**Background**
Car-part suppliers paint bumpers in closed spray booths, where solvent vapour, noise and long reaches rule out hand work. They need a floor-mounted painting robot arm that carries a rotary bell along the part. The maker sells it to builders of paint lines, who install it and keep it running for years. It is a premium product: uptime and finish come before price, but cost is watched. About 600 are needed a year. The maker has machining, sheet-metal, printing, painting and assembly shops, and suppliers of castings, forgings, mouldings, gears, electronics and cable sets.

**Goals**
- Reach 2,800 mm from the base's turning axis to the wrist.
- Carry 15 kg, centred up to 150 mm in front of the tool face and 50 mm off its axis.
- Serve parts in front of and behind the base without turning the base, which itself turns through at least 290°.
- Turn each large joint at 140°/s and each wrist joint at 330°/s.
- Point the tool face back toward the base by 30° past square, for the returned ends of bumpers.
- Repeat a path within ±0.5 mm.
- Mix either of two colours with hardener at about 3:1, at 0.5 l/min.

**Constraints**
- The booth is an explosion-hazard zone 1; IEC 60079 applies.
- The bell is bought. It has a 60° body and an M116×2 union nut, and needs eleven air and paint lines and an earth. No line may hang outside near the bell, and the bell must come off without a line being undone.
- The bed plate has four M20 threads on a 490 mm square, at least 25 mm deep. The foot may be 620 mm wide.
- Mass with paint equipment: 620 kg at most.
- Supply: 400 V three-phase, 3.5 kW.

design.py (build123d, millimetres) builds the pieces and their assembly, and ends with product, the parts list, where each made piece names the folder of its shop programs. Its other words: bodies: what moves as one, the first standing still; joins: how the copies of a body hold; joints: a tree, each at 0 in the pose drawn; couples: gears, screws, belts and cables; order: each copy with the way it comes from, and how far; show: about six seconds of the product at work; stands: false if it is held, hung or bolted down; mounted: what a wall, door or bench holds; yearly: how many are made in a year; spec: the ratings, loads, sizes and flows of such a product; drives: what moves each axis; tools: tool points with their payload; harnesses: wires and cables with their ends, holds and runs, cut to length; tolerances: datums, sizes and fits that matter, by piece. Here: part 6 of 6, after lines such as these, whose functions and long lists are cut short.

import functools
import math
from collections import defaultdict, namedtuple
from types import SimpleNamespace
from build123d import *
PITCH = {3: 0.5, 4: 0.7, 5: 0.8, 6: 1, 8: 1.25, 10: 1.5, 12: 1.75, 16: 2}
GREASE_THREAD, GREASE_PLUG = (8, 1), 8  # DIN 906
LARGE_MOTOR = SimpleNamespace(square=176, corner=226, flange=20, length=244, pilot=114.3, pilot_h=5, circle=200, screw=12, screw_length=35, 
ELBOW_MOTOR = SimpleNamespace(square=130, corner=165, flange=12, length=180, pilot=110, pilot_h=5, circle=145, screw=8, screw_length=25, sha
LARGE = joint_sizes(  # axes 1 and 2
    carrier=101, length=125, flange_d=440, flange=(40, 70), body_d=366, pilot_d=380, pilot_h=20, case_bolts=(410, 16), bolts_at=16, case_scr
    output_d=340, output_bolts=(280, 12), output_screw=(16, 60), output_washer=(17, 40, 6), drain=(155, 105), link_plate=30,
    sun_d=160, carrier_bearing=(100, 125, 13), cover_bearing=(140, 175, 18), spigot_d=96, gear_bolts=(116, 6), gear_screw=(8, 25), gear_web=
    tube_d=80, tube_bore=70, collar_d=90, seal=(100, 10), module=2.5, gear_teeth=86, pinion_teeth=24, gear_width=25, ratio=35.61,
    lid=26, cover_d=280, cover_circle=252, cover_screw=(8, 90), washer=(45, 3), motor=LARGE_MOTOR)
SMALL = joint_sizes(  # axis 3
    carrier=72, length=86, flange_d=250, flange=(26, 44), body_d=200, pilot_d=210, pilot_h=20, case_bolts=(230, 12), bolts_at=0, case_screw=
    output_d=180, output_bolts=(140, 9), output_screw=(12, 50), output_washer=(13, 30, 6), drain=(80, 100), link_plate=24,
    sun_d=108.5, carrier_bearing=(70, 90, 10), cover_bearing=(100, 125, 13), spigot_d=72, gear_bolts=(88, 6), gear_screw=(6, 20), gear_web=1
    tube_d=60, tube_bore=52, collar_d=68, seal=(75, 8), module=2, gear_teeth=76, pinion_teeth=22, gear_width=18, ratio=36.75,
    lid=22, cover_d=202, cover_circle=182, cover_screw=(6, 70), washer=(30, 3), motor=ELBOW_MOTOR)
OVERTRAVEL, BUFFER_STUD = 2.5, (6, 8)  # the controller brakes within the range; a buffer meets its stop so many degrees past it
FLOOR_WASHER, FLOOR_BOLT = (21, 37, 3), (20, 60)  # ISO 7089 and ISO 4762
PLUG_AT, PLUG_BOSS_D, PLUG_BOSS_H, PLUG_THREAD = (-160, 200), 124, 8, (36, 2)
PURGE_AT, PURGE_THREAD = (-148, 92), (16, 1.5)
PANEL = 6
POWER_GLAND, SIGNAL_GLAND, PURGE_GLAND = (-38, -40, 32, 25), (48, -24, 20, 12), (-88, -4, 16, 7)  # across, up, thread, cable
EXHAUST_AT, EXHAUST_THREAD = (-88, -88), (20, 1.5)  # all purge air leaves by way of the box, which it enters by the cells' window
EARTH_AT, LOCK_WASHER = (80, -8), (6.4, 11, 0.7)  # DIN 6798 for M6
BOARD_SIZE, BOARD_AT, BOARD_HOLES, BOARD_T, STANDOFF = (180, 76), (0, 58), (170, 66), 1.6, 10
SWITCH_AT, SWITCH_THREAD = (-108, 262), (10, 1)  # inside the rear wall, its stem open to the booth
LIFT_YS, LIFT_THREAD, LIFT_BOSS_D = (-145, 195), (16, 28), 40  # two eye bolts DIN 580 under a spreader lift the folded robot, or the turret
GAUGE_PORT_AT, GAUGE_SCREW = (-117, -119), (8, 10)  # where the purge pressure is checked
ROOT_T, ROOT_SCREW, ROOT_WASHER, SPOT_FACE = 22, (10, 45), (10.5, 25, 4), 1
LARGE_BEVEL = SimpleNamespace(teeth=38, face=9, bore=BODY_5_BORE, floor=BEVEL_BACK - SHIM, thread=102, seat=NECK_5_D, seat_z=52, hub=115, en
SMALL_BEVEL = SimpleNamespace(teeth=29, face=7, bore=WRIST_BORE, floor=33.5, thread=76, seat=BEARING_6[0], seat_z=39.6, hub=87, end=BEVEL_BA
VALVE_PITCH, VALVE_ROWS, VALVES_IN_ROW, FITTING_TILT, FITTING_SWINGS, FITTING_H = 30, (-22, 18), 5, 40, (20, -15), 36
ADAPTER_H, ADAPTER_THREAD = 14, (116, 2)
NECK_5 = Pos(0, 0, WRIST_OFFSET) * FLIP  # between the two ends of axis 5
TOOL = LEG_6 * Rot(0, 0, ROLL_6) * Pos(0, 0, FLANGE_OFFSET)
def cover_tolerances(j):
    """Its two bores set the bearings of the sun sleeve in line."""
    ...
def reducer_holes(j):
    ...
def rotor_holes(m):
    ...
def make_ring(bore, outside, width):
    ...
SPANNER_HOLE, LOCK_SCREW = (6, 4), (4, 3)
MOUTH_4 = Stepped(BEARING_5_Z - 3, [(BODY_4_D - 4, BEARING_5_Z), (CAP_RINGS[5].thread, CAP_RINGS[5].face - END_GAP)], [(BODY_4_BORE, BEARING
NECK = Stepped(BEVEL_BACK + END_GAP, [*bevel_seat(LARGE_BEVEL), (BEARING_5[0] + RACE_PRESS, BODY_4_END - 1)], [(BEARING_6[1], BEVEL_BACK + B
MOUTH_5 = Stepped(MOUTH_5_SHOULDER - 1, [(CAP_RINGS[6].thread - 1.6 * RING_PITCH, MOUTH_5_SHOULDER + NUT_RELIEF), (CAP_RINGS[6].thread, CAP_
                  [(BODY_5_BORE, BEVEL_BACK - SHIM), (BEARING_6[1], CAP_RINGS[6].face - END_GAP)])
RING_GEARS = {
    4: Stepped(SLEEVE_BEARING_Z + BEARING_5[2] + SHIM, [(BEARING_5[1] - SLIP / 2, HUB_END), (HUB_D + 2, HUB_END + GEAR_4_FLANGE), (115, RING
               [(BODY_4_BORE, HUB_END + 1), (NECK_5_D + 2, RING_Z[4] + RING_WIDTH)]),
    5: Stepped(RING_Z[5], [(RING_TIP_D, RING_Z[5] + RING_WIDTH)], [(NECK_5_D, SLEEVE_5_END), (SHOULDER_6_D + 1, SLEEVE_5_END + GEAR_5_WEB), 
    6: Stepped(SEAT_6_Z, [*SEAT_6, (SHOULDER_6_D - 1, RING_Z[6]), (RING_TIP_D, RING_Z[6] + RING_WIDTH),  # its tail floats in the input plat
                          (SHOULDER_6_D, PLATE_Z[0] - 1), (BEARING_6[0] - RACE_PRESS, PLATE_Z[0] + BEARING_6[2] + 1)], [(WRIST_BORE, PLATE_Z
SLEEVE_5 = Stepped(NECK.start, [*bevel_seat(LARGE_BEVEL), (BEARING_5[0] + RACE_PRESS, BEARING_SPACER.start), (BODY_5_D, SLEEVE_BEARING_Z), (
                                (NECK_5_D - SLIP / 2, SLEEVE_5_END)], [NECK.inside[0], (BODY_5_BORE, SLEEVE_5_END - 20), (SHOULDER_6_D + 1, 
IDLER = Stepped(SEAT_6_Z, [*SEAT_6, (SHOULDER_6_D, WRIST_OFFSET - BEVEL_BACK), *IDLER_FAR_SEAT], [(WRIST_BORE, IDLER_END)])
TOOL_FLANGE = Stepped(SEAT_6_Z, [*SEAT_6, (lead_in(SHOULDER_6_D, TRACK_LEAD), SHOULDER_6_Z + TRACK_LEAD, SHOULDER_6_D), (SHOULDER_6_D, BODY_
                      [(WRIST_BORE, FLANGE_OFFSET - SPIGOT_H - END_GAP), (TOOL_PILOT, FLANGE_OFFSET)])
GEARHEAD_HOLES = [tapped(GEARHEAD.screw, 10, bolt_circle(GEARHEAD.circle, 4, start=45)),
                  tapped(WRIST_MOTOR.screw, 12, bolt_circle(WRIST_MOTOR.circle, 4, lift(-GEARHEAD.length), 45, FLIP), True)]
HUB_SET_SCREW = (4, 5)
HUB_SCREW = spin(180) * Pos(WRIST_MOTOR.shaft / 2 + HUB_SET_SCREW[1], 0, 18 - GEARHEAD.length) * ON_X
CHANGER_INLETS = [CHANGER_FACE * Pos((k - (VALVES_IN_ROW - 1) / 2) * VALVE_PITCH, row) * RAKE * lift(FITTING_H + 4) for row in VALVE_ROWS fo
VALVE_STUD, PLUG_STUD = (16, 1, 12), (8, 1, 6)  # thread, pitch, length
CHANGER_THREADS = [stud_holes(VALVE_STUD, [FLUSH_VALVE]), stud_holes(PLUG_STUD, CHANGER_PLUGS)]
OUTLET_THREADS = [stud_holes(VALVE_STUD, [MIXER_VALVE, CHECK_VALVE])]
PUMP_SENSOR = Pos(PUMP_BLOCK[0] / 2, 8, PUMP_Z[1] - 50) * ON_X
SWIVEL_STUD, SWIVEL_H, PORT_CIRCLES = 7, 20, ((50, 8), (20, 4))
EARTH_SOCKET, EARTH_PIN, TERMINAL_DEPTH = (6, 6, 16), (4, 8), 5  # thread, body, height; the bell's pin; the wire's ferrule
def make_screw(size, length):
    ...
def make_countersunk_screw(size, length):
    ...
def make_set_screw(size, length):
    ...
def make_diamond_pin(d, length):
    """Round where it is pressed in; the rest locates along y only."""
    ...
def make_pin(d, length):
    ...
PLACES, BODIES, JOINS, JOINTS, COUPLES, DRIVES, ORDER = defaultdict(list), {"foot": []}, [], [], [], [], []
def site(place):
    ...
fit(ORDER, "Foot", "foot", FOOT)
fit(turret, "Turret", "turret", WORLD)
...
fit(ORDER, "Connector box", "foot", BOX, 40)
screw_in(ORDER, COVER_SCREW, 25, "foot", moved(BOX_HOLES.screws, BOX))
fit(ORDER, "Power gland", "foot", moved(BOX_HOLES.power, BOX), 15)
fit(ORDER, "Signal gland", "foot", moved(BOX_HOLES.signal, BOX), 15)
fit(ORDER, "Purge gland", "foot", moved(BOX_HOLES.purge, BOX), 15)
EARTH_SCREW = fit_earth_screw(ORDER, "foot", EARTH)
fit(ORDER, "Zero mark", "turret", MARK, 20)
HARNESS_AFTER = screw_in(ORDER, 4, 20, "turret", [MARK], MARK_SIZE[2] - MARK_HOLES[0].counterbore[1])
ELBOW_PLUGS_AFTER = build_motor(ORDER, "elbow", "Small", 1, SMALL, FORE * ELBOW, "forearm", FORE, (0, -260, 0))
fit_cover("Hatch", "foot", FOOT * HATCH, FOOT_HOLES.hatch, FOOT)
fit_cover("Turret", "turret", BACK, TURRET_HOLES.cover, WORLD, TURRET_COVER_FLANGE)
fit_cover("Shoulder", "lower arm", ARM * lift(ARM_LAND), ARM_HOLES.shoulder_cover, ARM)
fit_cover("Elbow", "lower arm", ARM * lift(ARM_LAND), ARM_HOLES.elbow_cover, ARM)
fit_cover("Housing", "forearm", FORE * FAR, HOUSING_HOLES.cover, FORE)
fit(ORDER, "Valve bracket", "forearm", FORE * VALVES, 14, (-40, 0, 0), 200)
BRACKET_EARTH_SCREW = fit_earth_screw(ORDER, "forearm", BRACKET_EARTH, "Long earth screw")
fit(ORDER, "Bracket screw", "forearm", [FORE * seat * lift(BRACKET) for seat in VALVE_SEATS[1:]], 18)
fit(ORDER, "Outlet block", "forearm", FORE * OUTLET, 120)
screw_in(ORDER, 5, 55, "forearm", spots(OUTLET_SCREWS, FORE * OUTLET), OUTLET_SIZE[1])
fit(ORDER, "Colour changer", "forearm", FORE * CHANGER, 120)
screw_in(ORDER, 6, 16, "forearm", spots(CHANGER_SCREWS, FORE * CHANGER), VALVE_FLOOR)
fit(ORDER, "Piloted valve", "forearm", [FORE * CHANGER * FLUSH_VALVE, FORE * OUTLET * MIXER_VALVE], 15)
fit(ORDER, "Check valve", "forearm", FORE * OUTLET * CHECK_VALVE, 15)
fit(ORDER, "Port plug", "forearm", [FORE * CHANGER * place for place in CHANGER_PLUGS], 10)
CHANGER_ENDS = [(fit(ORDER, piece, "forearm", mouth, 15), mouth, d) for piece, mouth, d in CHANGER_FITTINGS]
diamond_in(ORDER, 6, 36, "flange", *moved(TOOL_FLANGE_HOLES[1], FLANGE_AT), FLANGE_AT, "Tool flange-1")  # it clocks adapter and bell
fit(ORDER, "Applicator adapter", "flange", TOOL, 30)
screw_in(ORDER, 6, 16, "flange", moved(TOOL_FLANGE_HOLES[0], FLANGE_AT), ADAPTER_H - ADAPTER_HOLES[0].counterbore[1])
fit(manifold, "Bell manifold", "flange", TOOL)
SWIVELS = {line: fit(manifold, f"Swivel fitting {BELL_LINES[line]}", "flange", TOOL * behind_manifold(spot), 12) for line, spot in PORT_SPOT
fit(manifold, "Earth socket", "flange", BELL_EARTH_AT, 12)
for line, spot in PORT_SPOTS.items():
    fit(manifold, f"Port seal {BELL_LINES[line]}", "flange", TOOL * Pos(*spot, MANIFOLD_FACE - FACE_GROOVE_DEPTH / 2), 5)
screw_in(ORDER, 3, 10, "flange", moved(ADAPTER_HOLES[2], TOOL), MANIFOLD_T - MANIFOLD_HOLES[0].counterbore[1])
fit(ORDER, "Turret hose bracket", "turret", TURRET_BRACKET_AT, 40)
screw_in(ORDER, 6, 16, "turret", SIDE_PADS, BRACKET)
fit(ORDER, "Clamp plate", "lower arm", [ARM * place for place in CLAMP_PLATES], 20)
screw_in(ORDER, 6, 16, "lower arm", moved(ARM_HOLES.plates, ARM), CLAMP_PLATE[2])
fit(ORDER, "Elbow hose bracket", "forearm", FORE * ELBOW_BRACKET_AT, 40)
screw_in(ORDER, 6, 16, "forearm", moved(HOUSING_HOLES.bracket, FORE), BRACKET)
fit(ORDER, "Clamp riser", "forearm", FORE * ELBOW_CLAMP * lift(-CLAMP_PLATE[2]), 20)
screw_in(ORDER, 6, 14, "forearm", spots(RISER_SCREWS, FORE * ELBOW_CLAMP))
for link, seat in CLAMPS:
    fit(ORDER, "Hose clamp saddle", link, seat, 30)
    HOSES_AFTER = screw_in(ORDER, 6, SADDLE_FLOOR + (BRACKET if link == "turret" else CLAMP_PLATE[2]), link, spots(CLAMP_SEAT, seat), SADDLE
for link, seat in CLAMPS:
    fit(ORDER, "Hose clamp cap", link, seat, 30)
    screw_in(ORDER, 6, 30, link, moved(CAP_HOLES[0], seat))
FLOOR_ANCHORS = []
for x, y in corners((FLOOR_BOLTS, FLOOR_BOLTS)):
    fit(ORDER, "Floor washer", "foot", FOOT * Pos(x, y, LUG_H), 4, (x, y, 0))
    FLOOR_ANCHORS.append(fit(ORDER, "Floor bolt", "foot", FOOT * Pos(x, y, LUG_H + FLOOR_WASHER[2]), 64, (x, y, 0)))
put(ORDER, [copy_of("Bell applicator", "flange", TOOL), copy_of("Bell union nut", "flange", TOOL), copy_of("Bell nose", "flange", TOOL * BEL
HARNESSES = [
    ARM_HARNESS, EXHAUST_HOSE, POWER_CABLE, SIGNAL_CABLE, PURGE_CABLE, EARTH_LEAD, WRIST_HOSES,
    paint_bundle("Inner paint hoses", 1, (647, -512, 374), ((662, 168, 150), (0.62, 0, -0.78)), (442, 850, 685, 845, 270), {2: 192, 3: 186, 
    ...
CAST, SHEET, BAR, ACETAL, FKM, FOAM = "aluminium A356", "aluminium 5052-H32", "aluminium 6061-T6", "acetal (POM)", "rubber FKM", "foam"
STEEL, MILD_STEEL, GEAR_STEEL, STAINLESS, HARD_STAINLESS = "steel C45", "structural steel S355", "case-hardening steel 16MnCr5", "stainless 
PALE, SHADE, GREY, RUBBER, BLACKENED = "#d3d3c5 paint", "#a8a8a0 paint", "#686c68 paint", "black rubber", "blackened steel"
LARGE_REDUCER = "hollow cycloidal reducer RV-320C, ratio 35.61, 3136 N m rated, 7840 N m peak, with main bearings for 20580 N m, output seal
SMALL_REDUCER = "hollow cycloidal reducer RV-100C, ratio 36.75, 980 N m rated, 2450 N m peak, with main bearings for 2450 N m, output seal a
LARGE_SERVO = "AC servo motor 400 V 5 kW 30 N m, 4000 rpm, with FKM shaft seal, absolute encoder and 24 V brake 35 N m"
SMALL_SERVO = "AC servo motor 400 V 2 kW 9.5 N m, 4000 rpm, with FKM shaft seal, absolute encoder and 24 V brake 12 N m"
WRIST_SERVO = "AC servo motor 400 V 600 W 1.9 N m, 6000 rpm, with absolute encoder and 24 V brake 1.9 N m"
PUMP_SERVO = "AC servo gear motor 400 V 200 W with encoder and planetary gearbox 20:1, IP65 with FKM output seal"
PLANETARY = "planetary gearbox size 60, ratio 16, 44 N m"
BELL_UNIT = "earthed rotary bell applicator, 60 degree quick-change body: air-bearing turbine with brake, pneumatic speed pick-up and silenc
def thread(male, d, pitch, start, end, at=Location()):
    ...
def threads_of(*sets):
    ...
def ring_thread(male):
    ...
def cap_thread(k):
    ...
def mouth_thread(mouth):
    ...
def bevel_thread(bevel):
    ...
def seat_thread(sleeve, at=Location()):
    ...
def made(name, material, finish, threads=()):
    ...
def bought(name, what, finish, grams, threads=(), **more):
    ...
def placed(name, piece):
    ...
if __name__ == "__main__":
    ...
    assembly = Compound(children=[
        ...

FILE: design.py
        *placed("Hub set screw", make_set_screw(*HUB_SET_SCREW)),  # Hub set screw
        *placed("Grease plug", make_set_screw(GREASE_THREAD[0], GREASE_PLUG)),  # Grease plug
        *placed("Lifting thread plug", make_set_screw(LIFT_THREAD[0], 16)),  # Lifting thread plug
        *placed("Panel screw", make_countersunk_screw(4, 12)),  # Panel screw
        *placed("Bracket screw", make_countersunk_screw(6, 16)),  # Bracket screw
        *placed("Floor washer", make_ring(*FLOOR_WASHER)),  # Floor washer
        *placed("Floor bolt", make_screw(*FLOOR_BOLT)),  # Floor bolt
        *placed("Root washer", make_ring(*ROOT_WASHER)),  # Root washer
        *placed("Earth lock washer", make_ring(*LOCK_WASHER)),  # Earth lock washer
        *placed("Earth screw", make_screw(6, 10)),  # Earth screw
        *placed("Long earth screw", make_screw(6, 16)),  # Long earth screw
        *placed("Ring lock screw", make_set_screw(*LOCK_SCREW)),  # Ring lock screw
        *placed("Diamond pin 6x36", make_diamond_pin(6, 36)),  # Diamond pin 6x36
        *placed("Diamond pin 6x16", make_diamond_pin(6, 16)),  # Diamond pin 6x16
        *placed("Diamond pin 8x20", make_diamond_pin(8, 20)),  # Diamond pin 8x20
        *placed("Screw M3x6, thread lock", make_screw(3, 6)),  # Screw M3x6, thread lock
        *placed("Screw M3x10, thread lock", make_screw(3, 10)),  # Screw M3x10, thread lock
        *placed("Screw M4x10, thread lock", make_screw(4, 10)),  # Screw M4x10, thread lock
        *placed("Screw M4x16, thread lock", make_screw(4, 16)),  # Screw M4x16, thread lock
        *placed("Screw M4x20, thread lock", make_screw(4, 20)),  # Screw M4x20, thread lock
        *placed("Screw M5x16, thread lock", make_screw(5, 16)),  # Screw M5x16, thread lock
        *placed("Screw M5x20, thread lock", make_screw(5, 20)),  # Screw M5x20, thread lock
        *placed("Screw M5x55, thread lock", make_screw(5, 55)),  # Screw M5x55, thread lock
        *placed("Screw M5x80, thread lock", make_screw(5, 80)),  # Screw M5x80, thread lock
        *placed("Screw M6x10, thread lock", make_screw(6, 10)),  # Screw M6x10, thread lock
        *placed("Screw M6x12, thread lock", make_screw(6, 12)),  # Screw M6x12, thread lock
        *placed("Screw M6x14, thread lock", make_screw(6, 14)),  # Screw M6x14, thread lock
        *placed("Screw M6x16, thread lock", make_screw(6, 16)),  # Screw M6x16, thread lock
        *placed("Screw M6x20, thread lock", make_screw(6, 20)),  # Screw M6x20, thread lock
        *placed("Screw M6x25, thread lock", make_screw(6, 25)),  # Screw M6x25, thread lock
        *placed("Screw M6x30, thread lock", make_screw(6, 30)),  # Screw M6x30, thread lock
        *placed("Screw M6x70, thread lock", make_screw(6, 70)),  # Screw M6x70, thread lock
        *placed("Screw M8x20, thread lock", make_screw(8, 20)),  # Screw M8x20, thread lock
        *placed("Screw M8x25, thread lock", make_screw(8, 25)),  # Screw M8x25, thread lock
        *placed("Screw M8x90, thread lock", make_screw(8, 90)),  # Screw M8x90, thread lock
        *placed("Screw M10x30, thread lock", make_screw(10, 30)),  # Screw M10x30, thread lock
        *placed("Screw M10x45, thread lock", make_screw(10, 45)),  # Screw M10x45, thread lock
        *placed("Screw M10x50, thread lock", make_screw(10, 50)),  # Screw M10x50, thread lock
        *placed("Screw M12x35, thread lock", make_screw(12, 35)),  # Screw M12x35, thread lock
        *placed("Screw M12x50, thread lock", make_screw(12, 50)),  # Screw M12x50, thread lock
        *placed("Screw M12x65, thread lock", make_screw(12, 65)),  # Screw M12x65, thread lock
        *placed("Screw M12x70, thread lock", make_screw(12, 70)),  # Screw M12x70, thread lock
        *placed("Screw M16x60, thread lock", make_screw(16, 60)),  # Screw M16x60, thread lock
        *placed("Pin 2.5x8", make_pin(2.5, 8)),  # Pin 2.5x8
        *placed("Pin 3x10", make_pin(3, 10)),  # Pin 3x10
        *placed("Pin 6x16", make_pin(6, 16)),  # Pin 6x16
        *placed("Pin 8x20", make_pin(8, 20)),  # Pin 8x20
        *placed("Pin 10x24", make_pin(10, 24)),  # Pin 10x24
        *placed("Pin 12x32", make_pin(12, 32)),  # Pin 12x32
    ])

product = {
    "name": "Six-axis paint robot arm",
    "yearly": 600,
    "pieces": dict([
        made("Foot", CAST, GREY),
        made("Hatch cover", SHEET, GREY),
        made("Hatch gasket", FOAM, RUBBER),
        made("Box gasket", FOAM, RUBBER),
        made("Connector panel", SHEET, "aluminium"),
        made("Connector box", CAST, GREY),
        made("Turret", CAST, SHADE),
        made("Turret cover", CAST, SHADE),
        made("Turret gasket", FOAM, RUBBER),
        made("Zero mark", "brass C360", "brass"),
        made("Lower arm", CAST, PALE),
        made("Shoulder cover", SHEET, PALE),
        made("Shoulder gasket", FOAM, RUBBER),
        made("Elbow cover", SHEET, PALE),
        made("Elbow gasket", FOAM, RUBBER),
        made("Elbow housing", CAST, PALE),
        made("Housing cover", SHEET, PALE),
        made("Housing gasket", FOAM, RUBBER),
        made("Forearm", CAST, PALE),
        made("Large cable tube", STEEL, BLACKENED),
        made("Large centre gear", GEAR_STEEL, "steel"),
        made("Large motor pinion", GEAR_STEEL, "steel"),
        made("Large gear case", CAST, "aluminium"),
        made("Large cable guide", ACETAL, "white plastic"),
        made("Large stop segment", STEEL, BLACKENED),
        made("Large stop block", STEEL, BLACKENED),
        made("Small stop block", BAR, "aluminium"),
        made("Small cable tube", STEEL, BLACKENED),
        made("Small centre gear", GEAR_STEEL, "steel"),
        made("Small motor pinion", GEAR_STEEL, "steel"),
        made("Small gear case", CAST, "aluminium"),
        made("Small cable guide", ACETAL, "white plastic"),
        made("Wrist cone", CAST, PALE, [ring_thread(False)]),
        made("Wrist input plate", BAR, "aluminium"),
        made("Pinion bridge", BAR, "aluminium"),
        made("Liner cuff", ACETAL, "white plastic"),
        made("Roll 4 seal track", HARD_STAINLESS, "stainless steel"),
        made("Roll 5 seal track", HARD_STAINLESS, "stainless steel"),
        made("Roll 5 shim", STAINLESS, "stainless steel"),
        made("Roll 6 shim", STAINLESS, "stainless steel"),
        made("Roll 6 wide shim", STAINLESS, "stainless steel"),
        made("Bearing spacer", BAR, "aluminium"),
        made("First wrist body", CAST, PALE, [mouth_thread(MOUTH_4)]),
        made("Second wrist body", STAINLESS, "stainless steel", [mouth_thread(MOUTH_5), seat_thread(NECK, NECK_5)]),
        made("Roll 4 clamp ring", STEEL, BLACKENED, [ring_thread(True)]),
        made("Roll 4 ring gear", GEAR_STEEL, "steel"),
        made("Roll 4 pinion", GEAR_STEEL, "steel"),
        made("Roll 5 clamp ring", STEEL, "nickel", [cap_thread(5)]),
        made("Roll 5 ring gear", GEAR_STEEL, "steel"),
        made("Roll 5 pinion", GEAR_STEEL, "steel"),
        made("Roll 6 clamp ring", STEEL, "nickel", [cap_thread(6)]),
        made("Roll 6 ring gear", GEAR_STEEL, "steel", [seat_thread(RING_GEARS[6])]),
        made("Roll 6 pinion", GEAR_STEEL, "steel"),
        made("Roll 5 sleeve", STEEL, "steel", [seat_thread(SLEEVE_5)]),
        made("Idler sleeve", STEEL, "steel", [seat_thread(IDLER), seat_thread(IDLER, NECK_5)]),
        made("Large bevel ring", GEAR_STEEL, "steel", [bevel_thread(LARGE_BEVEL)]),
        made("Small bevel ring", GEAR_STEEL, "steel", [bevel_thread(SMALL_BEVEL)]),
        made("Tool flange", HARD_STAINLESS, "stainless steel", [seat_thread(TOOL_FLANGE)]),
        made("Drive shaft", MILD_STEEL, BLACKENED),
        made("Spline socket", MILD_STEEL, BLACKENED),
        made("Shaft coupling", MILD_STEEL, BLACKENED),
        made("Coupling guard", BAR, "#cfc79a paint"),
        made("Pump coupling", ACETAL, "white plastic"),
        made("Valve bracket", SHEET, "#48484c paint"),
        made("Applicator adapter", BAR, "aluminium", [thread(True, *ADAPTER_THREAD, 0, ADAPTER_H)]),
        made("Turret hose bracket", STAINLESS, SHADE),
        made("Elbow hose bracket", SHEET, "#48484c paint"),
        made("Clamp plate", SHEET, "aluminium"),
        made("Clamp riser", SHEET, "aluminium"),
        made("Hose clamp saddle", BAR, "aluminium"),
        made("Hose clamp cap", BAR, "aluminium"),
        made("Tie bracket", STAINLESS, "stainless steel"),
        made("Arm tie bracket", STAINLESS, "stainless steel"),
        made("Long tie bracket", STAINLESS, "stainless steel"),
        made("Encoder board", "FR4", "green plastic"),
        made("Large reducer cover", CAST, "aluminium"),
        made("Small reducer cover", CAST, "aluminium"),
        made("Wrist liner", "PA12", "white plastic"),
        made("Bell manifold", STAINLESS, "stainless steel"),
        bought("Large reducer case", LARGE_REDUCER, BLACKENED, 21000),
        bought("Large reducer carrier", LARGE_REDUCER, "steel", 53000, threads_of(reducer_holes(LARGE).output)),
        bought("Large reducer input", LARGE_REDUCER, "steel", 5500, threads_of(reducer_holes(LARGE).gear)),
        bought("Large reducer seal", "ORING 366x2", RUBBER, 7, material=FKM),
        bought("Large motor stator", LARGE_SERVO, "black paint", 18500),
        bought("Large motor rotor", LARGE_SERVO, "steel", 7500, threads_of(*rotor_holes(LARGE_MOTOR))),
        bought("Large shaft seal", "radial shaft seal DIN 3760 80x100x10 FKM", RUBBER, 55, material=FKM),
        bought("Large case seal", "ORING 228x2", RUBBER, 4, material=FKM),
        bought("Large motor seal", "ORING 114x2", RUBBER, 2, material=FKM),
        bought("Large end washer", "shaft end washer 9x45x3", BLACKENED, 36),
        bought("Large output washer", "heavy washer DIN 7349 17x40x6", BLACKENED, 48),
        bought("Large stop buffer", "urethane buffer 25x16, 95 Shore A, with M6 stud", RUBBER, 20, [thread(True, BUFFER_STUD[0], PITCH[6], 0, -BUFFER_STUD[1])]),
        bought("Small reducer case", SMALL_REDUCER, BLACKENED, 5600),

        bought("Small reducer carrier", SMALL_REDUCER, "steel", 12000, threads_of(reducer_holes(SMALL).output)),
        bought("Small reducer input", SMALL_REDUCER, "steel", 1900, threads_of(reducer_holes(SMALL).gear)),
        bought("Small reducer seal", "ORING 200x2", RUBBER, 4, material=FKM),
        bought("Small motor stator", SMALL_SERVO, "black paint", 6500),
        bought("Small motor rotor", SMALL_SERVO, "steel", 2700, threads_of(*rotor_holes(ELBOW_MOTOR))),
        bought("Small shaft seal", "radial shaft seal DIN 3760 60x75x8 FKM", RUBBER, 25, material=FKM),
        bought("Small case seal", "ORING 164x2", RUBBER, 3, material=FKM),
        bought("Small motor seal", "ORING 110x2", RUBBER, 2, material=FKM),
        bought("Small end washer", "shaft end washer 6.6x30x3", BLACKENED, 16),
        bought("Small output washer", "heavy washer DIN 7349 13x30x6", BLACKENED, 27),
        bought("Small stop buffer", "urethane buffer 25x12, 95 Shore A, with M6 stud", RUBBER, 7, [thread(True, BUFFER_STUD[0], PITCH[6], 0, -BUFFER_STUD[1])]),
        bought("Wrist motor stator", WRIST_SERVO, "black paint", 1750),
        bought("Wrist motor rotor", WRIST_SERVO, "steel", 450),
        bought("Gearhead case", PLANETARY, BLACKENED, 750, threads_of(*GEARHEAD_HOLES)),
        bought("Gearhead input", PLANETARY, "steel", 110, [thread(False, 4, PITCH[4], 0.4, -5, HUB_SCREW)]),
        bought("Gearhead output", PLANETARY, "steel", 240),
        bought("Ball bearing 140 inner ring", "ball bearing 61828 140x175x18", "steel", 340),
        bought("Ball bearing 140 outer ring", "ball bearing 61828 140x175x18", "steel", 510),
        bought("Ball bearing 100 inner ring", "ball bearing 61820 100x125x13", "steel", 124),
        bought("Ball bearing 100 outer ring", "ball bearing 61820 100x125x13", "steel", 186),
        bought("Ball bearing 70 inner ring", "ball bearing 61814 70x90x10", "steel", 56),
        bought("Ball bearing 70 outer ring", "ball bearing 61814 70x90x10", "steel", 84),
        bought("Roller bearing 150 inner ring", "crossed roller bearing RB15013 150x180x13", "steel", 272),
        bought("Roller bearing 150 outer ring", "crossed roller bearing RB15013 150x180x13", "steel", 408),
        bought("Roller bearing 110 inner ring", "crossed roller bearing RA11008 110x126x8", "steel", 60),
        bought("Roller bearing 110 outer ring", "crossed roller bearing RA11008 110x126x8", "steel", 90),
        bought("Roller bearing 80 inner ring", "crossed roller bearing RAU8008 80x96x8, with one-piece rings", "steel", 44),
        bought("Roller bearing 80 outer ring", "crossed roller bearing RAU8008 80x96x8, with one-piece rings", "steel", 66),
        bought("Pinion bearing inner ring", "sealed ball bearing 61904-2RS 20x37x9", "steel", 16),
        bought("Pinion bearing outer ring", "sealed ball bearing 61904-2RS 20x37x9", "steel", 24),
        bought("Pinion nose bearing", "drawn cup needle roller bearing HK1412 14x20x12", "steel", 10.5),
        bought("Pinion circlip", "circlip DIN 471 20x1.2", BLACKENED, 1.3),
        bought("Roll 4 seal", "rotary shaft seal 156x168x6, PTFE lip in a stainless case", RUBBER, 55, material="PTFE"),
        bought("Roll 5 seal", "rotary shaft seal 115x127x6, PTFE lip in a stainless case", RUBBER, 40, material="PTFE"),
        bought("Roll 6 seal", "rotary shaft seal 85x97x6, PTFE lip in a stainless case", RUBBER, 30, material="PTFE"),
        bought("Input plate seal", "ORING 200x2", RUBBER, 4, material=FKM),
        bought("Cuff seal", "ORING 66x2", RUBBER, 1.3, material=FKM),
        bought("Liner seal", "X-ring AS568-145 64.77x2.62 FKM, for slow rotation", RUBBER, 2.2, material=FKM),
        bought("Stop pad", "urethane buffer pad 42x40x20 with steel insert", RUBBER, 70),
        bought("Pump motor", PUMP_SERVO, "black paint", 1300, threads_of(GEARHEAD_HOLES[0])),
        bought("Pump motor shaft", PUMP_SERVO, "steel", 200),
        bought("Guard seal", "ORING 36x2", RUBBER, 0.7, material=FKM),
        bought("Paint pump", "gear metering pump 3 cm3 a turn", "stainless steel", 2300, [thread(False, 12, 1, 0, -10, PUMP_SENSOR)]),
        bought("Paint pump shaft", "gear metering pump 3 cm3 a turn", "steel", 200),
        bought("Hardener pump", "gear metering pump 1.2 cm3 a turn", BLACKENED, 2300, [thread(False, 12, 1, 0, -10, PUMP_SENSOR)]),
        bought("Hardener pump shaft", "gear metering pump 1.2 cm3 a turn", "steel", 200),
        bought("Bypass valve", "spring-loaded bypass valve cartridge M12x1, 12 bar", "yellow plastic", 30, [thread(True, 12, 1, 0, -8)]),
        bought("Colour changer", "colour changer, five air-piloted valves on two channels, 20 bar", "black plastic", 2400,
               [*(thread(False, 12, 1, 6 - FITTING_H, -4 - FITTING_H, inlet) for inlet in CHANGER_INLETS), *threads_of(*CHANGER_THREADS)]),
        bought("Hose fitting", "PVDF compression fitting 3/8 inch, M12x1", "white plastic", 12, [thread(True, 12, 1, 6 - FITTING_H, -2 - FITTING_H)]),
        bought("Pilot fitting", "PVDF compression fitting for 8 mm tube, M12x1", "white plastic", 10, [thread(True, 12, 1, 6 - FITTING_H, -2 - FITTING_H)]),
        bought("Outlet block", "static mixer block, 20 bar, with passages for eight more lines", "#6c6c66 paint", 1500, threads_of(*OUTLET_THREADS)),
        bought("Piloted valve", "air-piloted two-way flush valve cartridge M16x1, 20 bar", "black plastic", 45, [thread(True, *VALVE_STUD[:2], 0, -VALVE_STUD[2])]),
        bought("Check valve", "check valve cartridge M16x1, 20 bar", BLACKENED, 35, [thread(True, *VALVE_STUD[:2], 0, -VALVE_STUD[2])]),
        bought("Port plug", "PVDF blanking plug M8x1", "white plastic", 1, [thread(True, *PLUG_STUD[:2], 0, -PLUG_STUD[2])]),
        bought("Bell applicator", BELL_UNIT, "black plastic", 6050),
        bought("Bell union nut", BELL_UNIT, "black plastic", 150, [thread(False, *ADAPTER_THREAD, 1, ADAPTER_H)]),
        *(bought(f"Swivel fitting {d}", f"stainless swivel fitting M{d + 2}x1 for {d} mm tube, 20 bar", "stainless steel", grams, [thread(True, d + 2, 1, 0, -SWIVEL_STUD)])
          for d, grams in ((4, 10), (6, 14))),
        bought("Port seal 4", "ORING 6x2", RUBBER, 0.15, material=FKM),
        bought("Port seal 6", "solvent-proof O-ring 8x2, FFKM", RUBBER, 0.2, material=FKM),
        bought("Earth socket", "4 mm socket with spring lamellae, M6 stud and screw terminal for 2.5 mm2", "brass", 5, [thread(True, EARTH_SOCKET[0], PITCH[6], 0, -9)]),
        bought("Bell nose", BELL_UNIT, "chrome", 600),
        bought("Power gland", "Ex cable gland M32x1.5 for 17 to 26 mm", "#1c2f66 plastic", 70, [thread(True, POWER_GLAND[2], 1.5, 0, -8)]),
        bought("Signal gland", "Ex cable gland M20x1.5", "#1c2f66 plastic", 25, [thread(True, SIGNAL_GLAND[2], 1.5, 0, -8)]),
        bought("Purge gland", "Ex cable gland M16x1.5", "#1c2f66 plastic", 15, [thread(True, PURGE_GLAND[2], 1.5, 0, -8)]),
        bought("Grommet", "rubber grommet 14x20x6", RUBBER, 3, material="rubber NBR"),
        bought("Relief plug", "purge relief valve with intrinsically safe flow switch, square head, M36x2", "zinc steel", 800, [thread(True, *PLUG_THREAD, 0, -20)]),
        bought("Exhaust fitting", "hose fitting M20x1.5 with spark screen, for 16 mm tube", "brass", 60, [thread(True, *EXHAUST_THREAD, 0, -PANEL)]),
        bought("Purge fitting", "bulkhead air fitting M16x1.5 for 6 mm tube", "brass", 140, [thread(True, *PURGE_THREAD, 0, -14)]),
        bought("Purge pressure switch", "differential pressure switch 50 Pa, intrinsically safe, M10x1", "black plastic", 70, [thread(True, *SWITCH_THREAD, 0, -8)]),
        bought("Power socket", "heavy-duty modular bulkhead connector size 24B: 8 contacts 40 A 830 V, 24 of 16 A 400 V, 12 of 10 A 250 V, and earth", "grey plastic", 420),
        bought("Board spacer", "hexagon spacer M3x10 male-female", "brass", 2, [thread(True, 3, PITCH[3], 0, -PANEL), thread(False, 3, PITCH[3], STANDOFF, STANDOFF - 7)]),
        bought("Purge nozzle", "sintered air diffuser with push-in fitting for 6 mm tube, M8 stud", "brass", 25, [thread(True, 8, PITCH[8], 0, -8)]),
        bought("Gauge port screw", "sealing cap screw M8x10 with an O-ring under its head", "stainless steel", 10, [thread(True, 8, PITCH[8], 0, -GAUGE_SCREW[1])]),
        bought("Hub set screw", "ISO4026 M4x5", BLACKENED, 0.3),
        bought("Grease plug", "taper pipe plug DIN 906 M8x1, with thread sealant", BLACKENED, 2, [thread(True, *GREASE_THREAD, 0, -GREASE_PLUG)]),
        bought("Lifting thread plug", "ISO4026 M16x16", "stainless steel", 15),
        bought("Panel screw", "ISO10642 M4x12", BLACKENED, 1.5),
        bought("Bracket screw", "ISO10642 M6x16", BLACKENED, 4),
        bought("Floor washer", "ISO7089 M20", "zinc steel", 17),
        bought("Floor bolt", "ISO4762 M20x60", BLACKENED, 220),
        bought("Root washer", "heavy washer DIN 7349 10.5x25x4", BLACKENED, 12),
        bought("Earth lock washer", "serrated lock washer DIN 6798 A 6.4", "zinc steel", 0.4),
        bought("Earth screw", "ISO4762 M6x10", "stainless steel", 5),
        bought("Long earth screw", "ISO4762 M6x16", "stainless steel", 6),
        bought("Ring lock screw", "ISO4026 M4x3", "stainless steel", 0.2),
        bought("Diamond pin 6x36", "diamond locating pin 6x36, hardened and ground", "steel", 6),
        bought("Diamond pin 6x16", "diamond locating pin 6x16, hardened and ground", "steel", 3),
        bought("Diamond pin 8x20", "diamond locating pin 8x20, hardened and ground", "steel", 6),
        *((name, {"bought": name.split(",")[0].replace("Screw", "ISO4762").replace("Pin", "ISO2338")}) for name in PLACES if name.startswith(("Screw ", "Pin "))),
    ]),
    "bodies": BODIES,
    "joins": JOINS,
    "joints": JOINTS,
    "couples": COUPLES,
    "drives": DRIVES,
    "tools": [{"on": "Tool flange-1", "at": site(TOOL), "payload_kg": 15}],
    "tolerances": {**{f"{size} reducer cover": cover_tolerances(j) for size, j in (("Large", LARGE), ("Small", SMALL))},
                   "together": [["Lower arm", "Large stop block"],
                                *(["Small bevel ring", host] for host in ("Tool flange", "Idler sleeve", "Roll 6 ring gear")),
                                *(["Large bevel ring", host] for host in ("Roll 5 sleeve", "Second wrist body"))]},
    "harnesses": HARNESSES,
    "order": ORDER,
    "stands": False,
    "mounted": ["Foot-1", *FLOOR_ANCHORS],
    "show": [
        {"move": {"waist": -20, "shoulder": 10, "elbow": 12, "roll 4": -25, "roll 5": 20, "roll 6": 20, "pump 1": 180, "pump 2": 90}, "seconds": 1.1},
        {"move": {"waist": 25, "shoulder": 14, "elbow": 16, "roll 4": 25, "roll 5": -25, "roll 6": -20, "pump 1": 540, "pump 2": 270}, "seconds": 1.3},
        {"move": {"waist": 18, "shoulder": 42, "elbow": 52, "roll 4": 50, "roll 5": -70, "roll 6": 50, "pump 1": 720, "pump 2": 360}, "seconds": 1.1},
        {"move": {"waist": -18, "shoulder": -30, "elbow": 170, "roll 4": -40, "roll 5": 50, "roll 6": -50}, "seconds": 2.4},
        {"move": {"waist": 0, "shoulder": 0, "elbow": 0, "roll 4": 0, "roll 5": 0, "roll 6": 0}, "seconds": 2.4},
    ],
    "spec": {"grams": 552000, "volts": 400, "watts": 3500},
}
